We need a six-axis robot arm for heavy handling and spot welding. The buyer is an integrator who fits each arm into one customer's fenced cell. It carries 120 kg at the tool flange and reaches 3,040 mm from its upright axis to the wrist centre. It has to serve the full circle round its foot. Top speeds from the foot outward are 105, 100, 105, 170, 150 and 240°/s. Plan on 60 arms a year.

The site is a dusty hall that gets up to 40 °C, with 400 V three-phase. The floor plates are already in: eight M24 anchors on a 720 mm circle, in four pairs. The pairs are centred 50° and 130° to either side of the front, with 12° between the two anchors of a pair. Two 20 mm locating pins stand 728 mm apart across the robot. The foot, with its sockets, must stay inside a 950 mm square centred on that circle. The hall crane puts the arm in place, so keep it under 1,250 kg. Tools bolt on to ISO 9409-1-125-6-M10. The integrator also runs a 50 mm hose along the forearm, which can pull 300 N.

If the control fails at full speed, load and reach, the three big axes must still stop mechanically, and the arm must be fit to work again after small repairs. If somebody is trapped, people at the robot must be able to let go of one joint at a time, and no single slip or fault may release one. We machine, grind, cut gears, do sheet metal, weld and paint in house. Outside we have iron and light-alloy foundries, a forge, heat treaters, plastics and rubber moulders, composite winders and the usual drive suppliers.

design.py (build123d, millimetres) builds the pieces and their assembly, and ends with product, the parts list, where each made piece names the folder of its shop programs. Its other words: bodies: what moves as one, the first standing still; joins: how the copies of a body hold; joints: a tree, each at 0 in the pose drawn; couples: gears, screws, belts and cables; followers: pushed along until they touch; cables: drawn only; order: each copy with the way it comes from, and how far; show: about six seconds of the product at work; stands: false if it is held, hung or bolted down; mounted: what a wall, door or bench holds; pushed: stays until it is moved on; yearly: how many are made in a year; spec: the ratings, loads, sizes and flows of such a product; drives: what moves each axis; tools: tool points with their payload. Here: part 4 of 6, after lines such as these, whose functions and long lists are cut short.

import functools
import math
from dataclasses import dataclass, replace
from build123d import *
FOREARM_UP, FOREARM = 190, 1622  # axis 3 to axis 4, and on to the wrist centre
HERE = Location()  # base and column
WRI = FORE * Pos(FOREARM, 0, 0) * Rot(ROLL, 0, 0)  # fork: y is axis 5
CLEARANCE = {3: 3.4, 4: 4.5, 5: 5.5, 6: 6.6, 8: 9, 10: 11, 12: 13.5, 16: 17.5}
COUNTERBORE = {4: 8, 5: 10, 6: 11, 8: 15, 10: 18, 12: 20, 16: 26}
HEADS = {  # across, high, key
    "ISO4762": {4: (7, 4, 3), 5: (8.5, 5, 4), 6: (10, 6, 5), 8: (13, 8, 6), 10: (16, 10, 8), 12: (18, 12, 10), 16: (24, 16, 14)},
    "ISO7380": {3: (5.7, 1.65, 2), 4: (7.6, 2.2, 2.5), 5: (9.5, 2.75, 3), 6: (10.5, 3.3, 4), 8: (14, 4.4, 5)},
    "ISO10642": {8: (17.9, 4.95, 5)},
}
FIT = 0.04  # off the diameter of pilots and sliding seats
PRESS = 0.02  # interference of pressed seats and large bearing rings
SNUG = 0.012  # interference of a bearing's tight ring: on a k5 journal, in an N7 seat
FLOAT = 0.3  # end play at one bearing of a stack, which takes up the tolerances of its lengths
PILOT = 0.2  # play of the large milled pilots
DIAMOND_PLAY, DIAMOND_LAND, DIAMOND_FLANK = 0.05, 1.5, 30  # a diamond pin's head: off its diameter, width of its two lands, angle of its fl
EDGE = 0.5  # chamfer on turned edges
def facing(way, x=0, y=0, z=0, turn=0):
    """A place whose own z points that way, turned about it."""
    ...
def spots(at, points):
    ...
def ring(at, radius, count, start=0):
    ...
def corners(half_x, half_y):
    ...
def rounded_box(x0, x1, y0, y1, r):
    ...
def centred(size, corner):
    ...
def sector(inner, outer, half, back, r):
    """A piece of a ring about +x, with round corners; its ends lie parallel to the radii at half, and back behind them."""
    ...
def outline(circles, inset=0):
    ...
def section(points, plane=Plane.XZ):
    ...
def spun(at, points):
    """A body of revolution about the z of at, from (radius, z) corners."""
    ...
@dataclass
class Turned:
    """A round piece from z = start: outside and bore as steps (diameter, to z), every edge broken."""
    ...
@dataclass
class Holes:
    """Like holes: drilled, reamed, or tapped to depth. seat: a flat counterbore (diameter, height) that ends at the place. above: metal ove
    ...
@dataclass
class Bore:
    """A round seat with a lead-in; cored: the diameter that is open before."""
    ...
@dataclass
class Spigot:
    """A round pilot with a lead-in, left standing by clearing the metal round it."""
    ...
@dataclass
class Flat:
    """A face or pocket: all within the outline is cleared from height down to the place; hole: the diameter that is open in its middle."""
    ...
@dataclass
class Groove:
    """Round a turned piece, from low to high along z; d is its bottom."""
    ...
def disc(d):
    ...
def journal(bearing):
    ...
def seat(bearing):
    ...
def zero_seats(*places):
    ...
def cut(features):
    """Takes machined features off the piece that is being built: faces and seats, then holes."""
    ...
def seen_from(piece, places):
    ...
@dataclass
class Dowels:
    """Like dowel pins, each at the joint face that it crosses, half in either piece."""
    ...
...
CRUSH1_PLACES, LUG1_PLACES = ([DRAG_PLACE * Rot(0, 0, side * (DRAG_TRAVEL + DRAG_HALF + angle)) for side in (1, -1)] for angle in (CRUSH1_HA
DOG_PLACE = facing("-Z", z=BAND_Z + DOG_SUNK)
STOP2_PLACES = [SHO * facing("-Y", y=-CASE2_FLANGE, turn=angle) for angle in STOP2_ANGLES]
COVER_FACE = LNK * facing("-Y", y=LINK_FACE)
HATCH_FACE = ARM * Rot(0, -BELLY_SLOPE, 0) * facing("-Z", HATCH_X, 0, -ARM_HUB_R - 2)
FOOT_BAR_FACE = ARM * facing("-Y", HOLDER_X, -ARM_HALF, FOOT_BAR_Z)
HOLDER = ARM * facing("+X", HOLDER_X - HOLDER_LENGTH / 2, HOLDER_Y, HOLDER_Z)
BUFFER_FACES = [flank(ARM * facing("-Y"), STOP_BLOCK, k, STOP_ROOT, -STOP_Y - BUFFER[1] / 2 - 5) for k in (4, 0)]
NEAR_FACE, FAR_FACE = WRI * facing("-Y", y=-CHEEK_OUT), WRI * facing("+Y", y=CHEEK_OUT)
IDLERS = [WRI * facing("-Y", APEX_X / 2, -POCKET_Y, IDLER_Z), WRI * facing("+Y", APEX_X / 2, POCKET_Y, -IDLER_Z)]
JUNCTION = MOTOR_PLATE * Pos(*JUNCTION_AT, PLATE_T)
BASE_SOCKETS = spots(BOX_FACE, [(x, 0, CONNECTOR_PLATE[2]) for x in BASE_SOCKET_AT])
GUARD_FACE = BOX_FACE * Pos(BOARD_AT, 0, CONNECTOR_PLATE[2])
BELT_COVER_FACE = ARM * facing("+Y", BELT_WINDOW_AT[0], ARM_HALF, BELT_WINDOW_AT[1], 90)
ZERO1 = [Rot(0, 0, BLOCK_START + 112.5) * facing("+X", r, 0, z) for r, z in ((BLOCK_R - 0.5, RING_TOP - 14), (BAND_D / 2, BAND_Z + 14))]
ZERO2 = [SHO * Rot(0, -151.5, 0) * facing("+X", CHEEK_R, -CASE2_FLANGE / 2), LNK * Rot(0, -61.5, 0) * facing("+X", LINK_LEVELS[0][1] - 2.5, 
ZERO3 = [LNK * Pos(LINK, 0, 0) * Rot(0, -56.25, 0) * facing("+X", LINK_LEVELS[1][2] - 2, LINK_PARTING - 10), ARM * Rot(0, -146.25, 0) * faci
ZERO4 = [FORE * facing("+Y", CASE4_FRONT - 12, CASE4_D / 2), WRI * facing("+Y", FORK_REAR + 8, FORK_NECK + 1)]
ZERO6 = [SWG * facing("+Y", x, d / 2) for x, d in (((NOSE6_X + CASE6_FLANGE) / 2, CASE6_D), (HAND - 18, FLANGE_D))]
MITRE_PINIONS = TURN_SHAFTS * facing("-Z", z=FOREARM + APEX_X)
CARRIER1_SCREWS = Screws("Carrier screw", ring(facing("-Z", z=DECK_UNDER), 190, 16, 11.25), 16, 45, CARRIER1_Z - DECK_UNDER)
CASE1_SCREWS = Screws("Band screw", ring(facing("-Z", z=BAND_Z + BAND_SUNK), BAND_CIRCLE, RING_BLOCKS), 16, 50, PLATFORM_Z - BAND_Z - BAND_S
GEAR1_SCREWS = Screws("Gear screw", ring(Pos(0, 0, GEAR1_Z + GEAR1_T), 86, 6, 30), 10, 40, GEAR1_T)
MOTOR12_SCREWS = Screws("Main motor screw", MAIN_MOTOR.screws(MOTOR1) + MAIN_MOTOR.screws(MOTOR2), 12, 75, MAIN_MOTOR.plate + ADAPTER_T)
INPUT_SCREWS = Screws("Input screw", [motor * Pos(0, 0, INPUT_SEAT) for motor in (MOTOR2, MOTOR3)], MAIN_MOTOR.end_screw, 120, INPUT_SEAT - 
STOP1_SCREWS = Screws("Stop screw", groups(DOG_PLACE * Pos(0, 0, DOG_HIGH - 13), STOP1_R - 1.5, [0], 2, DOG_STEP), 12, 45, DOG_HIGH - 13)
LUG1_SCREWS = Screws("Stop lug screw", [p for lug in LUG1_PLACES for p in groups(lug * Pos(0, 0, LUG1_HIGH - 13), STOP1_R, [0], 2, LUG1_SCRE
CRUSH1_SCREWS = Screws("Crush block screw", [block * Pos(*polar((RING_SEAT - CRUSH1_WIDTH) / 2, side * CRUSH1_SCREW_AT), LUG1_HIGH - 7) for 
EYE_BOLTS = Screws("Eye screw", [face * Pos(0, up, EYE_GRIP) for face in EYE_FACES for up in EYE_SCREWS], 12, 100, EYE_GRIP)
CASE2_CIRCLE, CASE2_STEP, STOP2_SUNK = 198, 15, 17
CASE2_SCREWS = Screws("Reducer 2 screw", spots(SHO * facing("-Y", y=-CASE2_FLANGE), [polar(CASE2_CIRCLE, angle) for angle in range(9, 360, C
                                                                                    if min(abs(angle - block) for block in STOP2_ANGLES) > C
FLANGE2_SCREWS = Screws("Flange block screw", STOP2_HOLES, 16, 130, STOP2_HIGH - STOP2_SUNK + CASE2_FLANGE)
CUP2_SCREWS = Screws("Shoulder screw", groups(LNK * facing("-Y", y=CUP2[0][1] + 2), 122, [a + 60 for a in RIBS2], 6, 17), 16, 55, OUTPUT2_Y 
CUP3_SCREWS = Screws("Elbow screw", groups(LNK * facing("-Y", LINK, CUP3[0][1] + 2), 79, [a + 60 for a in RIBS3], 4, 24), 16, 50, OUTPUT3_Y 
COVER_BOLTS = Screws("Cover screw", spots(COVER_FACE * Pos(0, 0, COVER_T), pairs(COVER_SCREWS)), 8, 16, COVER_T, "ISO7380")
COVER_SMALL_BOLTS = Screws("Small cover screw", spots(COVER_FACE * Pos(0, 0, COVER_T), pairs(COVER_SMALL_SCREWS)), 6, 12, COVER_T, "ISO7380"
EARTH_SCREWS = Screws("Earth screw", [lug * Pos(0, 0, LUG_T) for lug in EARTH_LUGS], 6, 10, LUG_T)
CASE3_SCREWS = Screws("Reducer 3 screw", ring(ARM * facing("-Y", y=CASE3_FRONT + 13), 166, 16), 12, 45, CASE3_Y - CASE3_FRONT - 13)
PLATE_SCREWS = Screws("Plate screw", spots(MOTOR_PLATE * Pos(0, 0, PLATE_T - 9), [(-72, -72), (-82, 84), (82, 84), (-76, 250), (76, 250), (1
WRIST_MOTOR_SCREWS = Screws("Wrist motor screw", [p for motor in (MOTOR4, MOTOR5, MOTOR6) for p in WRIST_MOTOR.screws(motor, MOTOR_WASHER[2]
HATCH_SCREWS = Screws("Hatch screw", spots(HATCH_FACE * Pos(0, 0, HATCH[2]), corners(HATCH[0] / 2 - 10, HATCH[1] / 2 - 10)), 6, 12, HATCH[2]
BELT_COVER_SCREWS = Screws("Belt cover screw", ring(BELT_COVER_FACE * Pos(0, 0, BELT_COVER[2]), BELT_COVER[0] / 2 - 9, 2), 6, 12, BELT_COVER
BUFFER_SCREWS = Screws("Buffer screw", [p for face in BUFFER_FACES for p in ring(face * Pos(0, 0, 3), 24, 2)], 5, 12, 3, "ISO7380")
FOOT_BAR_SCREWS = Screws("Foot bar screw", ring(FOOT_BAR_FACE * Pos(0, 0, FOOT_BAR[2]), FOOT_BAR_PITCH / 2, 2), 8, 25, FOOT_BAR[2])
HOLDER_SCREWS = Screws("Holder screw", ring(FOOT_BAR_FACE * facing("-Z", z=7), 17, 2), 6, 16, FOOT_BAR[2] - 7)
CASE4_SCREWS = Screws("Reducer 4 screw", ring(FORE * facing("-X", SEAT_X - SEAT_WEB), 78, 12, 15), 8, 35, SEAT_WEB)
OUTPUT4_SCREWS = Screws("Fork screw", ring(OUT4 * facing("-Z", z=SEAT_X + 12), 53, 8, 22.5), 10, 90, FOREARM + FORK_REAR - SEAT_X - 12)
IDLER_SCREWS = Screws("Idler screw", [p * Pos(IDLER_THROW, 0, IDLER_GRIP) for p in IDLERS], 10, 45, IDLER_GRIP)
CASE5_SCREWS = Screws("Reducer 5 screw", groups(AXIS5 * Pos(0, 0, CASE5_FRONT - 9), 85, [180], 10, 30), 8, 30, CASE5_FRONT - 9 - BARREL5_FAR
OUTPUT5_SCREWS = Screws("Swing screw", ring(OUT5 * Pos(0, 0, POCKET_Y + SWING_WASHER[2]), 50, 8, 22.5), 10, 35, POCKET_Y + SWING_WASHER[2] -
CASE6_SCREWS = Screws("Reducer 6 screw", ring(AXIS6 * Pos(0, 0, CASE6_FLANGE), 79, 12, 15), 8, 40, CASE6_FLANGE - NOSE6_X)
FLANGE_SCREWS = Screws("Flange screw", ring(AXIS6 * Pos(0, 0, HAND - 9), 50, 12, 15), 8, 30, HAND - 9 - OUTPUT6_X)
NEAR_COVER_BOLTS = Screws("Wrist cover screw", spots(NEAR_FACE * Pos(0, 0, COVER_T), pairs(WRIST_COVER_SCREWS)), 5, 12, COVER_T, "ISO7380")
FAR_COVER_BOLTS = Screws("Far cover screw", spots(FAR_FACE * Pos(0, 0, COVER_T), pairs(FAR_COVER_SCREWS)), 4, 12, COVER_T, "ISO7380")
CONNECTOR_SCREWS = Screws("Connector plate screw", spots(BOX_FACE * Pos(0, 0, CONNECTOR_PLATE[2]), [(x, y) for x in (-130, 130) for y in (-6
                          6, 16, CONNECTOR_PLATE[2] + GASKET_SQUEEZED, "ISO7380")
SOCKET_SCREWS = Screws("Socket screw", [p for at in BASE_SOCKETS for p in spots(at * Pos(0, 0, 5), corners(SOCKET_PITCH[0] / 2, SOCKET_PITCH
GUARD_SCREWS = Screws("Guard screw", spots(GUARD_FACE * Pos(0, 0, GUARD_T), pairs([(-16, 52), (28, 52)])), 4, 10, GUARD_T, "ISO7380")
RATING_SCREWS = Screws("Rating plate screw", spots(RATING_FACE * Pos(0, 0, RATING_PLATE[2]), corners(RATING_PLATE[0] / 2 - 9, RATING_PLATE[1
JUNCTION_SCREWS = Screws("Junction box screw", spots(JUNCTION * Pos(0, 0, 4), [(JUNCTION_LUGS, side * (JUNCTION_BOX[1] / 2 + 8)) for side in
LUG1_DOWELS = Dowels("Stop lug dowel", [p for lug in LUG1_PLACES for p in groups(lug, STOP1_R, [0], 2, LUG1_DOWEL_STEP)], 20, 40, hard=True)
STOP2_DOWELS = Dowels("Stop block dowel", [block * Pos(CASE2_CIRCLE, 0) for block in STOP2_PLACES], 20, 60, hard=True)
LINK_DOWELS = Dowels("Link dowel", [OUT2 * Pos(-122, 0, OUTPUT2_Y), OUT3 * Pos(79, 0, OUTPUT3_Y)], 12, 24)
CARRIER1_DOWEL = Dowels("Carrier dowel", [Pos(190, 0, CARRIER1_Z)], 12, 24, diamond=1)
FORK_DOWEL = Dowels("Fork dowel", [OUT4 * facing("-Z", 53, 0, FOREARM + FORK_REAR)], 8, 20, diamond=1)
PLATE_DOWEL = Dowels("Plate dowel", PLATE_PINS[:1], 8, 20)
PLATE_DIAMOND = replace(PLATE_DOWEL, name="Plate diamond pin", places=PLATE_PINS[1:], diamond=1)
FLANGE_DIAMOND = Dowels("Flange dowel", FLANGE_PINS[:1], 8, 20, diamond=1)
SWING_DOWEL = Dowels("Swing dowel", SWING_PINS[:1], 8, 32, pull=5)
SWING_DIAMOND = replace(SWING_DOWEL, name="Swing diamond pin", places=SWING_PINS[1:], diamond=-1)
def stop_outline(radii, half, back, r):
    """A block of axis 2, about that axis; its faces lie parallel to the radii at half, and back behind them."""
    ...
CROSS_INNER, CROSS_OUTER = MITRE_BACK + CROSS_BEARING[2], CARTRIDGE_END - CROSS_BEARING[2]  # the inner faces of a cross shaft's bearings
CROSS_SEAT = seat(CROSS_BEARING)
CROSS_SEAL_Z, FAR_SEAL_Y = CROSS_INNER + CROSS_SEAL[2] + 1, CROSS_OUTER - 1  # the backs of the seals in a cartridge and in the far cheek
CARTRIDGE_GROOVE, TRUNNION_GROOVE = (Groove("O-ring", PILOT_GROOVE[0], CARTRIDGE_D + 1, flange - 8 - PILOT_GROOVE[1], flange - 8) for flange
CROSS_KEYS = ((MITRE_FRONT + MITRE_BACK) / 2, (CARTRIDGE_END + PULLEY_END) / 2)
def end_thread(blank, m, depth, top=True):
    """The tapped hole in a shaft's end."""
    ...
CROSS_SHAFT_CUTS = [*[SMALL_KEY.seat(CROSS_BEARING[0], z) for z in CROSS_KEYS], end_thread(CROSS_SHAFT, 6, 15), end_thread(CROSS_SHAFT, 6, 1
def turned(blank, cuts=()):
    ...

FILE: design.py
# ================================================================ drive shafts: drawn tube and bar, ground to size
@dataclass
class Shaft:
    """Keyed and tight at its front end only: steady bearings and the splined rear hub slide on."""

    d: float
    bore: float
    start: float
    tight: float  # where the front journal begins
    end: float
    key: Key
    key_at: float
    spline: Gear

    @property
    def blank(self):
        return Turned(self.start, [(self.d - FIT, self.tight), (self.d + SNUG, self.end)], [(self.bore, self.end)] * bool(self.bore), SHAFT_EDGE)

    @property
    def seat(self):
        return self.key.seat(self.d, self.key_at)

    @property
    def neck(self):
        """The relief that the hob runs out into, just under the spline's root, with sloping ends: (radius, z)."""
        low, r, slope = self.start + SPLINE_LENGTH, self.spline.pitch_r - 1.25 * self.spline.module - 0.05, 3 * self.spline.module
        return [(r + slope, low), (r, low + slope), (r, low + slope + HOB_ROOM), (r + slope, low + 3 * slope + HOB_ROOM)]


APEX = FOREARM + APEX_X
WEB_BACK = CROSS_INNER + HOLLOW_WEB[1]
TUBE_END = WEB_BACK + SHIM  # from the apex to the middle shaft's end, which stays clear of the hollow mitre gear's web with any shim
TUBE_BEARING_X = APEX - PINION5_BACK - TUBE_BEARING[2]  # its rear face
OUTER_SHAFT = Shaft(*SHAFT4, SHAFT4_X, INPUT4_X - 2, INPUT4_X + SOCKET4_DEPTH, TUBE_KEY, INPUT4_X + SOCKET4_DEPTH / 2, SPLINE4)
MIDDLE_SHAFT = Shaft(*SHAFT5, SHAFT5_X, FOREARM + FORK_REAR - 2, APEX - TUBE_END, TUBE_KEY, APEX - (TUBE_END + PINION5_BACK) / 2, SPLINE5)
INNER_SHAFT = Shaft(SHAFT6, 0, SHAFT6_X, APEX - TUBE_END - INNER_SEAL[2] - 2, APEX - MITRE_FRONT - 1, SMALL_KEY, APEX - CROSS_KEYS[0], SPLINE6)
CIRCLIP_GROOVE = Groove("Circlip", CIRCLIP[0], SHAFT6 + 1, APEX - CROSS_INNER - CIRCLIP[2] - CLIP_PLAY, APEX - CROSS_INNER)
TUBE_GROOVE = Groove("Circlip", TUBE_CIRCLIP[0], SHAFT5[0] + 1, TUBE_BEARING_X - TUBE_CIRCLIP[2] - CLIP_PLAY, TUBE_BEARING_X)
INNER_SHAFT_CUTS = [CIRCLIP_GROOVE, end_thread(INNER_SHAFT.blank, 6, 15)]


def drive_shaft(shaft, cuts=()):
    with BuildPart() as piece:
        for d, _ in shaft.blank.outside:
            low, high = shaft.blank.span(d)
            extrude(Pos(0, 0, low) * outline(disc(d)), high - low)
        chamfer(piece.edges().group_by(Axis.Z)[0] + piece.edges().group_by(Axis.Z)[-1], SHAFT_EDGE)
        if shaft.bore:
            with Locations((0, 0, shaft.end)):
                Hole(shaft.bore / 2)
        extrude(Pos(0, 0, shaft.start) * (outline(disc(shaft.d + 2)) - shaft.spline.face()), shaft.neck[1][1] - shaft.start + 1, dir=(0, 0, 1), mode=Mode.SUBTRACT)
        add(spun(HERE, [*shaft.neck, (shaft.d, shaft.neck[-1][1]), (shaft.d, shaft.neck[0][1])]), mode=Mode.SUBTRACT)
        cut([shaft.seat, *cuts])
    return piece.part


def make_outer_shaft():
    return drive_shaft(OUTER_SHAFT)


def make_middle_shaft():
    return drive_shaft(MIDDLE_SHAFT, [TUBE_GROOVE])


def make_inner_shaft():
    return drive_shaft(INNER_SHAFT, INNER_SHAFT_CUTS)


# ================================================================ milled pieces
def plate(circles, thickness, cuts=()):
    with BuildPart() as piece:
        extrude(outline(circles), thickness)
        cut(cuts)
    return piece.part


ADAPTER = rounded_box(-MAIN_MOTOR.flange / 2, MAIN_MOTOR.flange / 2, -MAIN_MOTOR.flange / 2, MAIN_MOTOR.flange / 2, ADAPTER_CORNER)
O_GROOVE_D = O_RING[0] + O_RING[1]
ADAPTER_CUTS = [
    Bore("Motor pilot", Pos(0, 0, ADAPTER_T), MAIN_MOTOR.spigot + FIT, MOTOR_SHOULDER, lead=EDGE),
    Bore("Seal seat", Pos(0, 0, ADAPTER_T - MOTOR_SHOULDER), HUB_SEAL[1], HUB_SEAL[2] + 2),
    Bore("Hub hole", Pos(0, 0, ADAPTER_T - MOTOR_SHOULDER - HUB_SEAL[2] - 2), ADAPTER_HOLE, ADAPTER_T - MOTOR_SHOULDER - HUB_SEAL[2] - 2 + ADAPTER_SPIGOT + 0.5, lead=0),
    Spigot("Pilot", facing("-Z", z=-ADAPTER_SPIGOT), ADAPTER_PILOT - PILOT / 2, ADAPTER_SPIGOT, 280),
    MOTOR12_SCREWS[:4].clear(ADAPTERS[0], start=MAIN_MOTOR.plate)]


def make_motor_adapter():
    with BuildPart() as adapter:
        extrude(Pos(0, 0, -ADAPTER_SPIGOT) * outline(ADAPTER), ADAPTER_T + ADAPTER_SPIGOT)
        cut(ADAPTER_CUTS)
        with BuildSketch():  # groove of the O-ring
            Circle((O_GROOVE_D + O_GROOVE[0]) / 2)
            Circle((O_GROOVE_D - O_GROOVE[0]) / 2, mode=Mode.SUBTRACT)
        extrude(amount=O_GROOVE[1], mode=Mode.SUBTRACT)
    return adapter.part


WRIST_MOTOR_SEATS = seen_from(MOTOR_PLATE, [motor * facing("-Z") for motor in (MOTOR4, MOTOR5, MOTOR6)])
MOTOR_PLATE_CUTS = [
    *[Bore("Pulley hole", at, PULLEY_HOLE, PLATE_T + 0.5) for at in WRIST_MOTOR_SEATS[:2]],
    Bore("Motor pilot", WRIST_MOTOR_SEATS[2], WRIST_MOTOR.spigot + PILOT / 2, MOTOR_SHOULDER, lead=EDGE),
    Bore("Shaft hole", WRIST_MOTOR_SEATS[2] * Pos(0, 0, -MOTOR_SHOULDER), PLATE_HOLE, PLATE_T - MOTOR_SHOULDER + 0.5, lead=0),
    Bore("Bearing seat", facing("-Z"), seat(PULLEY_BEARING), PULLEY_BEARING[2] + FLOAT, PLATE_HOLE, EDGE),
    PLATE_SCREWS.clear(MOTOR_PLATE, sunk=9), PLATE_DOWEL.reamed(MOTOR_PLATE, flip=True), PLATE_DIAMOND.reamed(MOTOR_PLATE, flip=True), WRIST_MOTOR_SCREWS.tapped(MOTOR_PLATE, wall=PLATE_T),
    JUNCTION_SCREWS.tapped(MOTOR_PLATE)]


def make_motor_plate():
    return plate(PLATE, PLATE_T, MOTOR_PLATE_CUTS)


HOLDER_OUTLINE = [(0, 0, HOLDER_D / 2), (HOLDER_D / 2 + 4, -10, 6), (HOLDER_D / 2 + 12, 12, -12), (HOLDER_D / 2 - 5, FOOT_BAR_Z - HOLDER_Z + 10, 5), (24, FOOT_BAR_Z - HOLDER_Z + 9, 6), (-42, 26, 10)]
HOLDER_CUTS = [Bore("Hose bore", Pos(0, 0, HOLDER_LENGTH), HOLDER_BORE, HOLDER_LENGTH + 0.5, lead=3), HOLDER_SCREWS.tapped(HOLDER)]
FOOT_BAR_OUTLINE = rounded_box(-FOOT_BAR[0] / 2, FOOT_BAR[0] / 2, -FOOT_BAR[1] / 2, FOOT_BAR[1] / 2, 6)
FOOT_BAR_CUTS = [FOOT_BAR_SCREWS.clear(FOOT_BAR_FACE), HOLDER_SCREWS.clear(FOOT_BAR_FACE, sunk=7)]


def make_hose_holder():
    return plate(HOLDER_OUTLINE, HOLDER_LENGTH, HOLDER_CUTS)


def make_foot_bar():
    return plate(FOOT_BAR_OUTLINE, FOOT_BAR[2], FOOT_BAR_CUTS)


DRAG_OUTLINE, DRAG_TOP = (sector(CASE1_D / 2 + DRAG_PLAY, d / 2 - DRAG_PLAY, DRAG_HALF, 0, 2) for d in (RING_SEAT, RING_LIP))
DRAG_HIGH, DRAG_STEP = BAND_Z - DRAG_GAP - DECK_Z, LIP_Z - DRAG_GAP - DRAG_PLAY - DECK_Z
DOG_OUTLINE = sector(CASE1_D / 2 + 1, RING_LIP / 2 - 1, DOG_HALF, 0, 3)
DOG_POCKET = Flat("Dog pocket", DOG_PLACE, [(x, y, r + PILOT / 2) for x, y, r in DOG_OUTLINE], DOG_SUNK + 1)
DOG_CUTS = [STOP1_SCREWS.clear(DOG_PLACE, sunk=13)]
CRUSH1_OUTLINE = sector(RING_SEAT / 2 - CRUSH1_WIDTH, RING_SEAT / 2 - DRAG_PLAY, CRUSH1_HALF, 0, 2)
CRUSH1_CUTS = [replace(CRUSH1_SCREWS, places=[block.inverse() * screw for block, screw in zip(CRUSH1_PLACES, CRUSH1_SCREWS.places)]).clear(sunk=7)]  # a hole at either end, so that it fits either side
LUG1_OUTLINE = sector(STOP1_R - LUG1_WIDTH / 2, STOP1_R + LUG1_WIDTH / 2, LUG1_HALF, 0, 2)
LUG1_CUTS = [LUG1_SCREWS[:2].clear(LUG1_PLACES[0], sunk=13), replace(LUG1_DOWELS, places=LUG1_DOWELS.places[:2]).reamed(LUG1_PLACES[0], True)]
STOP2_OUTLINE = stop_outline(STOP2_R, STOP2_HALF, STOP2_BACK, STOP2_CORNER)
STOP2_CUTS = [FLANGE2_SCREWS[:2].clear(STOP2_PLACES[0], sunk=STOP2_SUNK, through=STOP2_HIGH - STOP2_SUNK), replace(STOP2_DOWELS, places=STOP2_DOWELS.places[:1]).reamed(STOP2_PLACES[0], flip=True)]


def make_drag_stop():
    with BuildPart() as slider:
        extrude(outline(DRAG_OUTLINE), DRAG_STEP)
        extrude(Pos(0, 0, DRAG_STEP) * outline(DRAG_TOP), DRAG_HIGH - DRAG_STEP)
    return slider.part


def make_stop_dog():
    return plate(DOG_OUTLINE, DOG_HIGH, DOG_CUTS)


def make_crush_block():
    return plate(CRUSH1_OUTLINE, LUG1_HIGH, CRUSH1_CUTS)


def make_stop_lug():
    return plate(LUG1_OUTLINE, LUG1_HIGH, LUG1_CUTS)

def make_stop_block():
    return plate(STOP2_OUTLINE, STOP2_HIGH, STOP2_CUTS)


CLAMP_CABLES, LEAD_CABLES = list(zip(CLAMP_SLOTS, (SIGNAL_TRUNK, WRIST_TRUNK, ELBOW_TRUNK, EARTH_WIRE))), list(zip(LEAD_SLOTS, (MAIN_LEAD, ENCODER_LEAD)))


def clamp_cuts(cables):
    return [*[Flat("Cable slot", facing("+Y", x, -CLAMP[1] / 2), [(0, CLAMP_BITE - d / 2, d / 2), (0, d / 2, d / 2)], CLAMP[1]) for x, d in cables],
            Holes("Sleeve", ring(Pos(0, 0, CLAMP[2]), CLAMP_SCREWS, 2), CLAMP_SLEEVE[1] + 0.2, CLAMP[2] + 1)]


def clamp_block(cables):
    with BuildPart() as clamp:
        Box(*CLAMP, align=(Align.CENTER, Align.CENTER, Align.MIN))
        cut(clamp_cuts(cables))
    return clamp.part


def make_cable_clamp():
    return clamp_block(CLAMP_CABLES)


def make_lead_clamp():
    return clamp_block(LEAD_CABLES)


# ================================================================ laser-cut pieces
CENTRE_GEAR_PLACE = Pos(0, 0, GEAR1_Z)
CENTRE_GEAR_HOLES = GEAR1_SCREWS.clear(CENTRE_GEAR_PLACE)
EYE_CUTS = [EYE_BOLTS[:2].clear(EYE_PLACES[0], sunk=40)]


def make_centre_gear():
    count, radius, window = GEAR1_WINDOWS
    with BuildPart() as gear:
        add(CENTRE_GEAR.solid(0, GEAR1_T))
        with BuildSketch():
            Circle(INPUT1_D / 2)
            with PolarLocations(radius, count):
                Circle(window / 2)
        extrude(amount=GEAR1_T, mode=Mode.SUBTRACT)
        cut([CENTRE_GEAR_HOLES])
    return gear.part


def make_lifting_eye():
    with BuildPart() as eye:
        extrude(outline(EYE), EYE_T)
        with Locations(EYE_CENTRE):
            Hole(EYE_HOLE / 2)
        cut(EYE_CUTS)
    return eye.part


def link_cover_outline():
    """Round corners, hollow flanks, and ends that follow the hubs."""
    (x0, z0), (x1, z1), r = *COVER, COVER_CORNER

    def dent(a, b, radius):
        middle, chord = (Vector(*a) + Vector(*b)) / 2, Vector(*b) - Vector(*a)
        centre = middle + Vector(chord.Y, -chord.X).normalized() * math.sqrt((radius + r + 0.01) ** 2 - chord.length**2 / 4)
        return centre.X, centre.Y, -radius

    points = [(x0, -z0), (x1, -z1), (x1, z1), (x0, z0)]
    radii = [COVER_FLANK, COVER_ENDS[1], COVER_FLANK, COVER_ENDS[0]]
    return [circle for a, b, radius in zip(points, points[1:] + points[:1], radii) for circle in ((*a, r), dent(a, b, radius))]


LINK_COVER = link_cover_outline()
LINK_COVER_CUTS = [COVER_BOLTS.clear(COVER_FACE), COVER_SMALL_BOLTS.clear(COVER_FACE)]
WRIST_COVER_CUTS = [NEAR_COVER_BOLTS.clear(NEAR_FACE)]
FAR_COVER_CUTS = [FAR_COVER_BOLTS.clear(FAR_FACE)]
HATCH_CUTS = [HATCH_SCREWS.clear(HATCH_FACE)]
BELT_COVER_CUTS = [BELT_COVER_SCREWS.clear(BELT_COVER_FACE)]
RATING_CUTS = [RATING_SCREWS.clear(RATING_FACE)]
PULLEY_WASHER_CUTS = [Holes("Screw", [Pos(0, 0, WASHER_T)], CLEARANCE[6], WASHER_T + 1)]
PLATE_FRONT = Pos(0, 0, CONNECTOR_PLATE[2])
STANDOFF_D = 4.2
CONNECTOR_WINDOWS = [[(x + at, y, r) for x, y, r in centred(SOCKET_CUTOUT, 2)] for at in BASE_SOCKET_AT]
CONNECTOR_CUTS = [CONNECTOR_SCREWS.clear(BOX_FACE), Holes("Buttons", spots(PLATE_FRONT * Pos(BOARD_AT, 0), BOOTS), BUTTON_HOLE, CONNECTOR_PLATE[2] + 1),
                  Holes("Lamps", spots(PLATE_FRONT * Pos(BOARD_AT, 0), [(LAMP_X, y) for _, y in BUTTONS]), LAMP_HOLE, CONNECTOR_PLATE[2] + 1)]
CONNECTOR_DRILLED = [SOCKET_SCREWS.tapped(BOX_FACE), Holes("Standoffs", spots(PLATE_FRONT * Pos(BOARD_AT, 0), corners(BOARD_SCREWS, BOARD_SCREWS)), STANDOFF_D, CONNECTOR_PLATE[2] + 1, "ream"),
                     EARTH_SCREWS[5:].tapped(BOX_FACE), GUARD_SCREWS.tapped(BOX_FACE),
                     Holes("Selector", [PLATE_FRONT * Pos(BOARD_AT, 0) * Pos(*SELECTOR_AT)], SELECTOR[0], CONNECTOR_PLATE[2] + 1, "ream")]
GUARD_CUTS = [GUARD_SCREWS.clear(GUARD_FACE), Holes("Selector", [Pos(*SELECTOR_AT, GUARD_T)], SELECTOR[1] + 5, GUARD_T + 1), Holes("Wells", spots(Pos(0, 0, GUARD_T), BOOTS), GUARD_WELL, GUARD_T + 1),
              Holes("Lamps", spots(Pos(0, 0, GUARD_T), [(LAMP_X, y) for _, y in BUTTONS]), GUARD_SIGHT, GUARD_T + 1)]
GASKET_WINDOW = rounded_box(-BOX_WINDOW_Y, BOX_WINDOW_Y, BOX_SILL - CONNECTOR_Z, BOX_WINDOW_Z - CONNECTOR_Z, 6)
GASKET_CUTS = [CONNECTOR_SCREWS.clear(BOX_SEAT)]
STRAP_OUTLINE = [(0, 0, STRAP[1] / 2), (STRAP[0] - STRAP[1], 0, STRAP[1] / 2)]
STRAP_CUTS = [Holes("Screw", [Pos(x, 0, STRAP[2]) for x, *_ in STRAP_OUTLINE], CLEARANCE[8], STRAP[2] + 1)]


def make_link_cover():
    return plate(LINK_COVER, COVER_T, LINK_COVER_CUTS)


def make_wrist_cover():
    return plate(WRIST_COVER, COVER_T, WRIST_COVER_CUTS)


def make_far_cover():
    return plate(FAR_COVER, COVER_T, FAR_COVER_CUTS)


def make_hatch():
    return plate(centred(HATCH, 6), HATCH[2], HATCH_CUTS)


def make_belt_cover():
    return plate(centred(BELT_COVER, 6), BELT_COVER[2], BELT_COVER_CUTS)


def make_rating_plate():
    return plate(centred(RATING_PLATE, 4), RATING_PLATE[2], RATING_CUTS)


def make_pulley_washer():
    return plate(disc(PULLEY_FLANGE), WASHER_T, PULLEY_WASHER_CUTS)


def make_connector_plate():
    with BuildPart() as panel:
        extrude(outline(centred(CONNECTOR_PLATE, 6)), CONNECTOR_PLATE[2])
        extrude([outline(window) for window in CONNECTOR_WINDOWS], CONNECTOR_PLATE[2], mode=Mode.SUBTRACT)
        cut(CONNECTOR_CUTS + CONNECTOR_DRILLED)
    return panel.part


def make_button_guard():
    return plate(GUARD, GUARD_T, GUARD_CUTS)


def make_gasket():
    with BuildPart() as gasket:
        extrude(outline(centred(CONNECTOR_PLATE, 6)) - outline(GASKET_WINDOW), GASKET_T, dir=(0, 0, 1))
        cut(GASKET_CUTS)
    return gasket.part


def make_strap():
    return plate(STRAP_OUTLINE, STRAP[2], STRAP_CUTS)


BOARD_HOLE = 3.2


def make_brake_board():
    with BuildPart() as board:
        Box(*BOARD, align=(Align.CENTER, Align.CENTER, Align.MIN))
        with Locations(corners(BOARD_SCREWS, BOARD_SCREWS)):
            Hole(BOARD_HOLE / 2)
    return board.part


# ================================================================ bought units
def make_screw(screws):
    """A socket screw; the head bears on z = 0, or a countersunk one ends there."""
    r, (across, high, key) = screws.m / 2, HEADS[screws.standard][screws.m]
    head = {"ISO4762": [(r, 0), (across / 2, 0), (across / 2, 0.9 * high), (0.44 * across, high)], "ISO10642": [(r, -high), (across / 2, 0)],
            "ISO7380": [(r, 0), (across / 2, 0), (across / 2, 0.15 * high), (0.45 * across, 0.4 * high), (0.38 * across, 0.72 * high), (0.62 * key, high)]}[screws.standard]
    with BuildPart() as screw:
        revolve(section([(0, -screws.length), (0.85 * r, -screws.length), (r, 0.15 * r - screws.length), *head, (0, head[-1][1])]), Axis.Z)
        with BuildSketch(Plane.XY.offset(head[-1][1])):
            RegularPolygon(key / 2, 6, major_radius=False)
        extrude(amount=-0.55 * high, mode=Mode.SUBTRACT)
    return screw.part


def make_dowel(pins):
    """It stands on z = 0; a diamond head stands on a short neck, which lies in the joint face."""
    shank = pins.d + (0.02 if pins.diamond else 0.015 if pins.pull or pins.hard else 0)  # those that are pressed in are m6; a diamond pin must not turn, and is p6
    middle, steps = pins.length / 2, [(shank, pins.length)]
    if pins.diamond:
        steps = list(zip((shank, pins.d - EDGE, pins.d - DIAMOND_PLAY)[::pins.diamond], (middle - EDGE, middle + EDGE, pins.length)))
    blank = Turned(0, steps, edge=pins.d / 10)
    with BuildPart() as pin:
        revolve(blank.section(), Axis.Z)
        if pins.diamond:
            r, land = pins.d / 2, DIAMOND_LAND / 2
            tip = math.sqrt((r - DIAMOND_PLAY / 2) ** 2 - land**2)
            relief = [(land, -r), (r, -r), (r, r), (land, r), (land, tip), (land + tip * math.tan(math.radians(DIAMOND_FLANK)), 0), (land, -tip)]
            with BuildSketch(Plane.XY.offset(middle - pins.diamond * EDGE)), PolarLocations(0, 2):
                Polygon(*relief, align=None)
            extrude(amount=pins.diamond * pins.length, mode=Mode.SUBTRACT)
        cut([end_thread(blank, pins.pull, pins.d)] if pins.pull else [])
    return pin.part


def fitted(parts):
    """A copy of the screw or dowel at each of its places."""
    if isinstance(parts, Dowels):
        return at([place * Pos(0, 0, -parts.length / 2) for place in parts.places], make_dowel(parts))
    return at(parts.places, make_screw(parts))


def make_nut(m, across, high):
    with BuildPart() as nut:
        with BuildSketch():
            RegularPolygon(across / 2, 6, major_radius=False)
            Circle(m / 2, mode=Mode.SUBTRACT)
        extrude(amount=high)
        bevel = across / 16
        revolve(section([(0, 0), (across / 2, 0), (across / 2 + 1.5 * bevel, bevel), (across / 2 + 1.5 * bevel, high - bevel), (across / 2, high), (0, high)]), Axis.Z, mode=Mode.INTERSECT)
    return nut.part


def make_key(key):
    return plate(key.outline(), key.height)


def make_ring(bore, d, width, edge=0.3):
    return turned(Turned(0, [(d, width)], [(bore, width)], edge))


def make_clip(bore, d, width):
    """A sprung ring, open on one side; a circlip's lugs are not drawn"""
    with BuildPart() as clip:
        extrude(outline(disc(d)) - outline(disc(bore)), width, dir=(0, 0, 1))
        Box(d, bore / 4, 3 * width, align=(Align.MIN, Align.CENTER, Align.CENTER), mode=Mode.SUBTRACT)
    return clip.part


def make_inner_ring(bore, d, width):
    land, track = bore + 0.3 * (d - bore), min(2, (d - bore) / 8)
    return turned(Turned(0, [(land, 0.3 * width), (land - track, 0.7 * width), (land, width)], [(bore, width)], 0.4))


def make_outer_ring(bore, d, width):
    """With its balls, which run in the inner ring's groove, and its seals, which stand back from the faces."""
    race, rim, track = bore + 0.3 * (d - bore) + FIT, d - 0.3 * (d - bore), min(2, (d - bore) / 8)
    return turned(Turned(0, [(d, width)], [(rim, 0.6), (race, 0.3 * width + FIT), (race - track, 0.7 * width - FIT), (race, width - 0.6), (rim, width)], 0.4))


def make_lip_seal(bore, d, width):
    """Its open side, which faces the oil, looks to +z."""
    r, out, k = bore / 2, d / 2, min((d - bore) / 20, width / 10, 1)
    with BuildPart() as seal:
        revolve(section([(r + 2 * k, 0), (out - 0.6 * k, 0), (out, 0.6 * k), (out, width), (out - 2 * k, width), (out - 2 * k, 2.5 * k), (r + 4 * k, 2.5 * k), (r + 3 * k, width - k), (r + k, width - k),
                         (r - 0.2, width - 3 * k)]), Axis.Z)
    return seal.part


def make_o_ring(bore, cord):
    with BuildPart() as seal:
        Torus((bore + cord) / 2, cord / 2)
    return seal.part


def motor_bays(motor):
    """Where stator, brake and encoder lie: (outside, bore, from, to) along z."""
    d, back = 0.86 * motor.body, motor.plate + 14 - motor.length
    return {"stator": (d, 0.55 * motor.body, back + 0.3 * motor.length, -motor.plate - 24), "brake": (0.8 * motor.tail, 0.24 * motor.body, back + 0.11 * motor.length, back + 0.24 * motor.length),
            "encoder": (0.55 * motor.tail, 0.12 * motor.body, back - motor.plate, back + 0.06 * motor.length)}


def motor_threads(motor):
    return [{"male": True, "d": motor.plug(side).thread, "pitch": motor.plug(side).pitch, "from": list(motor.socket(side).position), "to": list((motor.socket(side) * Pos(0, 0, SOCKET_NOSE)).position)} for side in (1, -1)]


def make_motor_housing(motor):
    screw, step = motor.circle / 2 / math.sqrt(2), 0.14 * motor.length - motor.length
    with BuildPart() as housing:
        extrude(Pos(0, 0, -motor.plate) * outline(centred((motor.flange, motor.flange), 0.09 * motor.flange)), motor.plate)
        with BuildSketch(Plane.XY.offset(step)):
            Rectangle(motor.body, motor.body)
            with Locations(corners(screw + 0.04 * motor.flange, screw + 0.04 * motor.flange)):  # room for the screws and their key
                Circle(0.15 * motor.flange, mode=Mode.SUBTRACT)
            with PolarLocations(motor.body / 2, 4), GridLocations(0, 2 * MOTOR_FLUTE[0] * motor.body, 1, 2):
                Circle(MOTOR_FLUTE[1] * motor.body, mode=Mode.SUBTRACT)
        extrude(amount=-motor.plate - step)
        with BuildSketch(Plane.XY.offset(-motor.length)) as tail:
            Rectangle(motor.tail, motor.tail)
            chamfer(tail.vertices(), 2 * (motor.tail / 2 - screw) + 0.13 * motor.flange)
        extrude(amount=step + motor.length)
        add(turned(Turned(-1, [(motor.spigot - FIT, MOTOR_SPIGOT)])))
        for side in (1, -1):  # angled sockets for power and encoder
            add(turned(Turned(-SOCKET_LENGTH, [(motor.plug(side).d + 1, 0), (motor.plug(side).thread, SOCKET_NOSE)], edge=1)).moved(motor.socket(side)))
            add(Solid.make_cylinder(motor.plug(side).d / 2 - 3, SOCKET_UP * motor.body - motor.tail / 2 + 6).moved(motor.socket(side) * facing("-Y", z=22 - SOCKET_LENGTH)))
        for d, bore, low, high in motor_bays(motor).values():
            add(Solid.make_cylinder(d / 2, high - low, Plane.XY.offset(low)), mode=Mode.SUBTRACT)
        add(Solid.make_cylinder(motor.shaft[0] / 2 + 4, motor.length - 20, Plane.XY.offset(30 - motor.length)), mode=Mode.SUBTRACT)
        cut([Holes("Screws", motor.screws(HERE), motor.hole, motor.plate + 1)])
    return housing.part


def make_motor_part(motor, bay):
    """The wound stator, the spring-applied brake or the encoder."""
    d, bore, low, high = motor_bays(motor)[bay]
    return turned(Turned(low, [(d, high)], [(bore, high)]))


def rotor_thread(motor):
    return Holes("End thread", [Pos(0, 0, motor.shaft[1])], motor.end_screw, 2.5 * motor.end_screw + 2, "tap")


def make_motor_rotor(motor):
    stator, brake, encoder = motor_bays(motor).values()
    (d, length), journal = motor.shaft, motor.shaft[0] + 8 - FIT
    steps = [(encoder[1] - FIT, brake[2] - 2), (brake[1] - 1, brake[3] + 2), (journal, stator[2] + 12), (stator[1] - 1.6, stator[3] - 12), (journal, MOTOR_SHOULDER), (d, length)]
    with BuildPart() as rotor:
        revolve(Turned(encoder[2] + 2, steps).section(), Axis.Z)
        add(make_key(motor.key).moved(motor.key.place(d, length / 2 + 2)))
        cut([rotor_thread(motor)])
    return rotor.part


def make_plug(plug):
    return turned(Turned(0, [(plug.d, 20), (plug.d - 3, plug.length - 10), (plug.d - 7, plug.length)], [(plug.thread, SOCKET_NOSE + 2), (0, plug.length)], 0.8))


def keyed(blank, key, bore, low, high, cuts=()):
    with BuildPart() as hub:
        revolve(blank.section(), Axis.Z)
        add(key.way(bore, low, high), mode=Mode.SUBTRACT)
        cut(cuts)
    return hub.part


def make_input_gear(floor):
    """A reducer's input shaft, keyed to the motor and drawn against its shoulder; it ends short of the floor of its bore."""
    (d, length), reach = MAIN_MOTOR.shaft, floor - INPUT_GAP
    bore = [(d, length + 4), (CLEARANCE[INPUT_SCREWS.m], INPUT_SEAT), (COUNTERBORE[INPUT_SCREWS.m], reach)]
    return keyed(Turned(MOTOR_SHOULDER, [(HUB_D, length + 20), (INPUT_D - FIT, reach)], bore), MAIN_MOTOR.key, d, 0, length)


# each reducer: case, output carrier with its main bearings, and input with its own; discs, cranks, pins and seals are not drawn
INPUT2_Y, INPUT3_Y, INPUT5_NECK, INPUT6_X = -40, -80, 28, 146
INPUT4_GROOVE = Groove("Snap ring", INPUT4_RING[1], INPUT4_SEAT - 1, INPUT4_RING_X, INPUT4_RING_X + INPUT4_RING[2] + CLIP_PLAY)
INPUT6_GROOVE = Groove("Snap ring", INPUT6_RING[1], INPUT_D - 1, INPUT6_RING_X, INPUT6_RING_X + INPUT6_RING[2] + CLIP_PLAY)
REDUCERS = {
    "Reducer 1 case": (Turned(DECK_Z + 8, [(CASE1_D, BAND_Z), (BAND_D, PLATFORM_Z), (CASE1_PILOT - FIT, PLATFORM_Z + 15)], [(CARRIER1_D, PLATFORM_Z + 15)], 2), 
                       [CASE1_SCREWS.clear(sunk=BAND_SUNK), DOG_POCKET, STOP1_SCREWS.tapped(), zero_seats(ZERO1[1])]),
    "Reducer 1 carrier": (Turned(CARRIER1_Z, [(CARRIER1_D - FIT, CARRIER1_TOP)], [(SLEEVE_D + PILOT, SLEEVE_GROOVE[1]), SLEEVE_GROOVE[::2], (SLEEVE_D + PILOT, INPUT1_Z), (INPUT1_D, CARRIER1_TOP)]),
                          [CARRIER1_SCREWS.tapped(), CARRIER1_DOWEL.reamed(flip=True)]),
    "Reducer 1 input": (Turned(INPUT1_Z, [(INPUT1_D - FIT, GEAR1_Z - 22), (INPUT1_FLANGE, GEAR1_Z), (INPUT1_D - FIT, GEAR1_BEARING_Z), (journal(GEAR1_BEARING), GEAR1_BEARING_Z + GEAR1_BEARING[2])],
                               [(INPUT1_BORE, GEAR1_BEARING_Z + GEAR1_BEARING[2])], 1), [GEAR1_SCREWS.tapped()]),
    "Reducer 2 case": (Turned(CASE2_FRONT, [(CASE2_D, -CASE2_FLANGE), (2 * CHEEK_R, 0), (CASE2_PILOT - FIT, CASE2_BACK)], [(OUTPUT2_D, CASE2_BACK)], 1.5), 
                       [CASE2_SCREWS.clear(AXIS2), FLANGE2_SCREWS.clear(AXIS2, start=STOP2_HIGH - STOP2_SUNK), STOP2_DOWELS.reamed(AXIS2), zero_seats(*seen_from(AXIS2, ZERO2[:1]))]),
    "Reducer 2 carrier": (Turned(OUTPUT2_Y, [(OUTPUT2_D - FIT, CASE2_BACK - 4)], [(0, INPUT2_Y), (INPUT_D, CASE2_BACK - 4)], 1), [CUP2_SCREWS.tapped(OUT2), replace(LINK_DOWELS, places=LINK_DOWELS.places[:1]).reamed(OUT2, True)]),
    "Reducer 3 case": (Turned(CASE3_FRONT, [(CASE3_FLANGE_D, CASE3_Y), (CASE3_PILOT - FIT, CASE3_BACK)], [(OUTPUT3_D, CASE3_BACK)], 1.5), [CASE3_SCREWS.clear(AXIS3, sunk=13), zero_seats(*seen_from(AXIS3, ZERO3[1:]))]),
    "Reducer 3 carrier": (Turned(OUTPUT3_Y, [(OUTPUT3_D - FIT, CASE3_BACK - 4)], [(0, INPUT3_Y), (INPUT_D, CASE3_BACK - 4)], 1), [CUP3_SCREWS.tapped(OUT3), replace(LINK_DOWELS, places=LINK_DOWELS.places[1:]).reamed(OUT3, True)]),
    "Reducer 4 case": (Turned(SEAT_X - 8, [(CASE4_PILOT - FIT, SEAT_X), (CASE4_D, CASE4_FRONT)], [(OUTPUT4_D, CASE4_FRONT)], 1), [CASE4_SCREWS.tapped(AXIS4), zero_seats(*seen_from(AXIS4, ZERO4[:1]))]),
    "Reducer 4 carrier": (Turned(SEAT_X, [(OUTPUT4_D - FIT, CASE4_FRONT + 1), (OUTPUT4_FLANGE, FOREARM + FORK_REAR), (TUBE_BEARING[1] - FIT, TUBE_BEARING_X)],
                                 [(INPUT4_SEAT, CASE4_FRONT), (CARRIER4_BORE, FOREARM + FORK_REAR), (TUBE_SEAL[1], TUBE_BEARING_X)], 1), [INPUT4_GROOVE, OUTPUT4_SCREWS.clear(OUT4, sunk=12), FORK_DOWEL.reamed(OUT4, True)]),
    "Reducer 5 case": (Turned(CASE5_BACK, [(CASE5_PILOT - FIT, BARREL5_FAR), (CASE5_D, CASE5_FRONT)], [(INPUT5_NECK + 1, CASE5_BACK + 4), (OUTPUT5_D, CASE5_FRONT)], 1), [CASE5_SCREWS.clear(AXIS5, sunk=9)]),
    "Reducer 5 carrier": (Turned(CASE5_BACK + 5, [(OUTPUT5_D - FIT, CHEEK_IN)], [(INPUT5_D, CHEEK_IN)], 1), [OUTPUT5_SCREWS.tapped(OUT5), SWING_DOWEL.reamed(OUT5), SWING_DIAMOND.reamed(OUT5)]),
    "Reducer 6 case": (Turned(CASE6_BACK, [(CASE6_PILOT - FIT, NOSE6_X), (CASE6_D, CASE6_FLANGE), (CASE6_BODY, CASE6_FRONT)], [(OUTPUT6_D, CASE6_FRONT)], 1), 
                       [CASE6_SCREWS.clear(AXIS6), zero_seats(*seen_from(AXIS6, ZERO6[:1]))]),
    "Reducer 6 carrier": (Turned(CASE6_BACK + 4, [(OUTPUT6_D - FIT, OUTPUT6_X)], [(INPUT_D, INPUT6_X), (0, OUTPUT6_X)], 1), [INPUT6_GROOVE, FLANGE_SCREWS.tapped(AXIS6), FLANGE_DIAMOND.reamed(AXIS6)]),
}

INPUT4 = Turned(INPUT4_X, [(INPUT4_D, INPUT4_GROOVE.high), (INPUT4_SEAT - FIT, CASE4_FRONT)], [(SHAFT4[0] - PRESS, OUTER_SHAFT.end), (INPUT4_BORE, CASE4_FRONT)])
INPUT5 = Turned(MITRE_FRONT, [(INPUT5_NECK, CASE5_BACK + 5), (INPUT5_D - FIT, CASE5_FRONT)], [(CROSS_BEARING[0] + FIT, CROSS_INNER), (CROSS_MIDDLE + FIT, CASE5_FRONT)])
INPUT6 = Turned(MITRE_FRONT + 1, [(journal(CROSS_BEARING), MITRE_BACK), (24, INPUT6_GROOVE.high), (INPUT_D - FIT, INPUT6_X)])
INPUT6_THREAD = end_thread(INPUT6, 6, 15, top=False)


def make_reducer_part(name):
    return turned(*REDUCERS[name])


def make_reducer_6_input():
    return turned(INPUT6, [CROSS_SHAFT_CUTS[0], INPUT6_THREAD])


def make_coupling():
    """Keyed and tight on the motor; the inner shaft slides in its spline."""
    start, middle = MOTOR_X + MOTOR_SHOULDER, SHAFT6_X - 1
    with BuildPart() as sleeve:
        revolve(Turned(start, [(COUPLING_D, COUPLING_END)], [(WRIST_MOTOR.shaft[0] - PRESS, middle), (SPLINE6_BORE, COUPLING_END)], 1).section(), Axis.Z)
        add(WRIST_MOTOR.key.way(WRIST_MOTOR.shaft[0], start, middle), mode=Mode.SUBTRACT)
        extrude(Pos(0, 0, middle) * SPLINE6.socket(), COUPLING_END - middle, dir=(0, 0, 1), mode=Mode.SUBTRACT)
    return sleeve.part


def mitre(gear, hand, bore, hub, back, boss=True):
    """A spiral mitre gear, right-handed if hand is 1; the apex of its cones is the origin, and its hub points to +z."""
    m, cone = gear.module, gear.pitch_r * math.sqrt(2)
    toe, teeth = 1 - MITRE_FACE / cone, gear.teeth * math.sqrt(2)
    on_cone = lambda rise, across=0: Vector(gear.pitch_r + rise / math.sqrt(2), across, gear.pitch_r - rise / math.sqrt(2))
    twist = lambda f: Rot(0, 0, hand * math.degrees(math.tan(math.radians(MITRE_SPIRAL)) * math.sqrt(2) * math.log(2 * f / (1 + toe))))
    flank = [(r * math.cos(a) - cone, r * math.sin(a)) for r in (cone - 1.25 * m - 0.4, cone - 0.3 * m, cone + m) for a in [math.radians(gear.half_angle(r, teeth))]]
    left, right = ([on_cone(rise, side * across) for rise, across in flank] for side in (1, -1))
    cuts = [twist(f) * Wire([Edge.make_three_point_arc(*[p * f for p in left]), Edge.make_line(left[2] * f, right[2] * f), Edge.make_three_point_arc(*[p * f for p in right[::-1]]),
                             Edge.make_line(right[0] * f, left[0] * f)]) for f in (toe + (1 - toe) * share for share in (0.03, 0.35, 0.65, 0.97))]
    root, heel = on_cone(-1.25 * m), on_cone(-2.6 * m)
    web = (root * toe).Z + 1
    front = [(bore / 2, MITRE_FRONT), (12, MITRE_FRONT), (12, web)] if boss and web > MITRE_FRONT + 2 else [(bore / 2, web := max(web, MITRE_FRONT) if not boss else MITRE_FRONT)]
    land = bore + 5 if bore < 30 else hub - 1
    with BuildPart() as wheel:
        revolve(section([*front, ((root * toe).X - 1, web), ((root * toe).X, (root * toe).Z), (root.X, root.Z), (heel.X, heel.Z), (hub / 2, heel.Z + 1), (hub / 2, back - 2),
                         (land / 2, back - 2), (land / 2, back), (bore / 2 + 0.5, back), (bore / 2, back - 0.5)]), Axis.Z)
        with PolarLocations(0, gear.teeth):
            add(Solid.make_loft(cuts))
    return wheel.part


def make_mitre(gear, hand, hub):
    with BuildPart() as wheel:
        add(mitre(gear, hand, SHAFT6, hub, MITRE_BACK - SHIM))
        add(SMALL_KEY.way(SHAFT6, 0, MITRE_BACK), mode=Mode.SUBTRACT)
    return wheel.part


def make_hollow_mitre():
    """Pressed on the middle shaft until it draws shim and bearing against the circlip; before its web, a snap ring keeps the inner shaft's bearing in a sliding seat."""
    _, groove_d, groove_width = SNAP_RING
    bores = [(CROSS_SEAT, MITRE_BACK - groove_width), (groove_d, MITRE_BACK), (CROSS_SEAT, CROSS_INNER), (HOLLOW_WEB[0], WEB_BACK), (SHAFT5[0] - PRESS, PINION5_BACK)]
    with BuildPart() as wheel:
        add(mitre(LARGE_MITRE, 1, HOLLOW_WEB[0], 47, PINION5_BACK - SHIM, boss=False))
        for (d, high), (_, low) in zip(bores, [(0, 0)] + bores):
            extrude(Pos(0, 0, low) * outline(disc(d)), high - low, mode=Mode.SUBTRACT)
        add(TUBE_KEY.way(SHAFT5[0], WEB_BACK, PINION5_BACK), mode=Mode.SUBTRACT)
    return wheel.part


BELT_PATH = [(0, 0, PULLEY_D / 2 + BELT_T), (APEX_X / 2, IDLER_Z, PULLEY_D / 2 + BELT_T), (APEX_X, 0, PULLEY_D / 2 + BELT_T)]
DRIVE_BELT_PATH = [(*centre, DRIVE_D / 2 + BELT_T) for centre in ((0, 0), MOTOR5_AT)]
BELT4_PATH = [(0, 0, WHEEL4_D / 2 + BELT_T), (*MOTOR4_AT, MOTOR4_D / 2 + BELT_T)]


def make_belt(path):
    with BuildPart() as belt:
        extrude(outline(path) - outline(path, BELT_T), BELT_WIDTH, dir=(0, 0, 1))
    return belt.part


def make_idler():
    """An eccentric tensioner: a key in its socket turns it about its screw. It seats on z = 0."""
    low, high = PULLEY_Y - POCKET_Y, PULLEY_END - POCKET_Y
    with BuildPart() as idler:
        revolve(Turned(0, [(IDLER_HUB, low), (PULLEY_D, high)]).section(), Axis.Z)
        with BuildSketch(Plane.XY.offset(high)), Locations((IDLER_THROW - 14, 0)):
            RegularPolygon(2.5, 6, major_radius=False)
        extrude(amount=-6, mode=Mode.SUBTRACT)
        cut([IDLER_SCREWS[:1].clear(IDLERS[0], sunk=high - IDLER_GRIP)])
    return idler.part


def make_screw_plug(m, length, key):
    with BuildPart() as plug:
        revolve(Turned(-length, [(m, 0)], edge=1).section(), Axis.Z)
        with BuildSketch():
            RegularPolygon(key / 2, 6, major_radius=False)
        extrude(amount=-length / 2, mode=Mode.SUBTRACT)
    return plug.part


def make_breather():
    """A vent with a sintered filter under its cap, on a taper thread."""
    (m, length, _), (across, high) = OIL_PLUG, BREATHER
    with BuildPart() as vent:
        revolve(Turned(-length, [(m, high / 2), (across - 2, high)], [(8, high - 4), (0, high)], 1).section(), Axis.Z)
        with BuildSketch(Plane.XY.offset(BLANK_SUNK)):
            RegularPolygon(across / 2, 6, major_radius=False)
            Circle(m / 2 - 1, mode=Mode.SUBTRACT)
        extrude(amount=high / 2 - 2)
        with Locations(facing("+X", z=high - 6)):
            Cylinder(1, across, mode=Mode.SUBTRACT)
    return vent.part


def make_boot():
    """Its rim fills the hole in the plate; a thin skin carries the stem, which ends just over the switch."""
    plate, rim = CONNECTOR_PLATE[2], BUTTON_HOLE / 2
    with BuildPart() as boot:
        revolve(section([(0, BUTTON_HIGH + 0.2 - SPACER), (BOOT_STEM / 2, BUTTON_HIGH + 0.2 - SPACER), (BOOT_STEM / 2, plate + 0.4), (rim - BOOT_WALL, plate + 0.4), (rim - BOOT_WALL, 0), (rim - 0.2, 0),
                         (rim + 0.15, 0.5), (rim + 0.15, plate), (BOOT[0] / 2, plate), (BOOT[0] / 2 - 0.5, plate + BOOT[1]), (0, plate + BOOT[1])]), Axis.Z)
    return boot.part


def make_light_pipe():
    across, high, length = LIGHT_PIPE
    return turned(Turned(CONNECTOR_PLATE[2] - length, [(LAMP_HOLE - 0.1, CONNECTOR_PLATE[2]), (across, CONNECTOR_PLATE[2] + high)], edge=0.3))


def make_selector():
    """A knob with a mark; its stem turns a switch on the board."""
    bush, across, high = SELECTOR
    top = CONNECTOR_PLATE[2] + high
    return turned(Turned(3 - SPACER, [(BOOT_STEM, 0), (bush, CONNECTOR_PLATE[2]), (across, top)]), [Holes("Mark", [Pos(0, across / 2 - 4, top)], 2, 1)])


def make_rubber_ring(bearing, tube):
    """Stretched over a steady bearing, which its two lips hold, and squeezed by the tube round it."""
    bore, d, width = bearing
    lip = d - (d - bore) / 4
    return turned(Turned(-STEADY_LIP, [(tube + STEADY_SQUEEZE, width + STEADY_LIP)], [(lip, 0), (d - STEADY_SQUEEZE, width), (lip, width + STEADY_LIP)], 0.2))


def make_edge_bush(hole, length):
    """Its flange lies on z = 0."""
    return turned(Turned(-length, [(hole - GLUE_GAP, 0), (hole + 2 * BUSH_WALL, BUSH_FLANGE)], [(hole - 2 * BUSH_WALL, BUSH_FLANGE)], 1))


def make_earth_lug():
    barrel = EARTH_WIRE / 2 + 1
    with BuildPart() as lug:
        extrude(outline([(0, 0, 6), (LUG_LENGTH - 8, 0, 2.5)]), LUG_T)
        Hole(CLAMP_WASHER[0] / 2)
        add(Solid.make_cylinder(barrel, 10).moved(facing("-X", LUG_LENGTH, 0, barrel + 0.2)))
    return lug.part


def make_buffer():
    return plate(centred(BUFFER, 3), BUFFER[2], [BUFFER_SCREWS[:2].clear(BUFFER_FACES[0], sunk=BUFFER[2] - 3)])


def make_base_socket():
    """A heavy-duty bulkhead housing with its insert; behind it, the frame that grips the cables."""
    with BuildPart() as socket:
        extrude(outline(centred(BASE_SOCKET, 4)), 5)
        extrude(outline(centred((BASE_SOCKET[0], SOCKET_PITCH[1] - 10), 5)), BASE_SOCKET[2])
        extrude(outline(centred([side - 1 for side in SOCKET_CUTOUT], 3)), -SOCKET_BACK)
        extrude(Pos(0, 0, BASE_SOCKET[2]) * outline(centred(SOCKET_CUTOUT, 3)), -14, mode=Mode.SUBTRACT)
        cut([SOCKET_SCREWS[:4].clear(BASE_SOCKETS[0])])
    return socket.part


def junction_glands():
    """Where each cable leaves the junction box, and its diameter."""
    width, length, high = JUNCTION_BOX
    glands = {name: (Pos(x, y, high), WRIST_LEAD if "power" in name else ENCODER_LEAD) for name, (x, y) in GLANDS.items()}
    glands |= {"power 3": (facing("+X", width / 2, 40, high / 2), MAIN_LEAD), "encoder 3": (facing("+X", width / 2, -20, high / 2), ENCODER_LEAD),
               "earth": (facing("+X", width / 2, -48, high / 2), EARTH_WIRE)}
    return glands | {f"{name} trunk": (facing("+Y", x, length / 2, 36), d) for name, x, d in (("signal", -36, SIGNAL_TRUNK), ("wrist", 4, WRIST_TRUNK), ("elbow", 32, ELBOW_TRUNK))}


def make_junction_box():
    width, length, high = JUNCTION_BOX
    with BuildPart() as box:
        extrude(outline(centred(JUNCTION_BOX, 8)), high)
        fillet(box.edges().group_by(Axis.Z)[-1], 3)
        extrude(Pos(JUNCTION_LUGS, 0) * outline(centred((20, length + 32), 6)), 4)
        extrude(Pos(0, 0, 3) * outline(centred((width - 6, length - 6), 5)), high - 6, mode=Mode.SUBTRACT)
        with Locations((0, 0, 3)), GridLocations(44, 0, 2, 1):  # terminal strips
            Box(24, length - 30, 22, align=(Align.CENTER, Align.CENTER, Align.MIN))
        for at, d in junction_glands().values():
            add(turned(Turned(-2, [(d + 9, GLAND_LENGTH)], edge=1.5)).moved(at))
            add(Solid.make_cylinder(d / 2, GLAND_LENGTH + 4, Plane.XY.offset(-4)).moved(at), mode=Mode.SUBTRACT)
        cut([JUNCTION_SCREWS.clear(JUNCTION)])
    return box.part


# ================================================================ assembly
NEAR_BELT, FAR_BELT = (WRI * facing(way) * Pos(0, 0, PULLEY_Y + 1) for way in ("-Y", "+Y"))
CROSS_BEARINGS = [at * Pos(0, 0, z) for at in (CROSS5, CROSS6, NEAR5) for z in (MITRE_BACK, CROSS_OUTER)] + [MITRE_PINIONS * Pos(0, 0, MITRE_BACK)]
CROSS_SEALS = [at * facing("-Z", z=z) for at, z in zip((CROSS5, CROSS6, NEAR5, OUT5), [CROSS_SEAL_Z] * 3 + [FAR_SEAL_Y])]
PILOT_RINGS = [at * Pos(0, 0, (groove_.low + groove_.high) / 2) for at, groove_ in ((CROSS5, CARTRIDGE_GROOVE), (CROSS6, CARTRIDGE_GROOVE), (NEAR5, TRUNNION_GROOVE))]
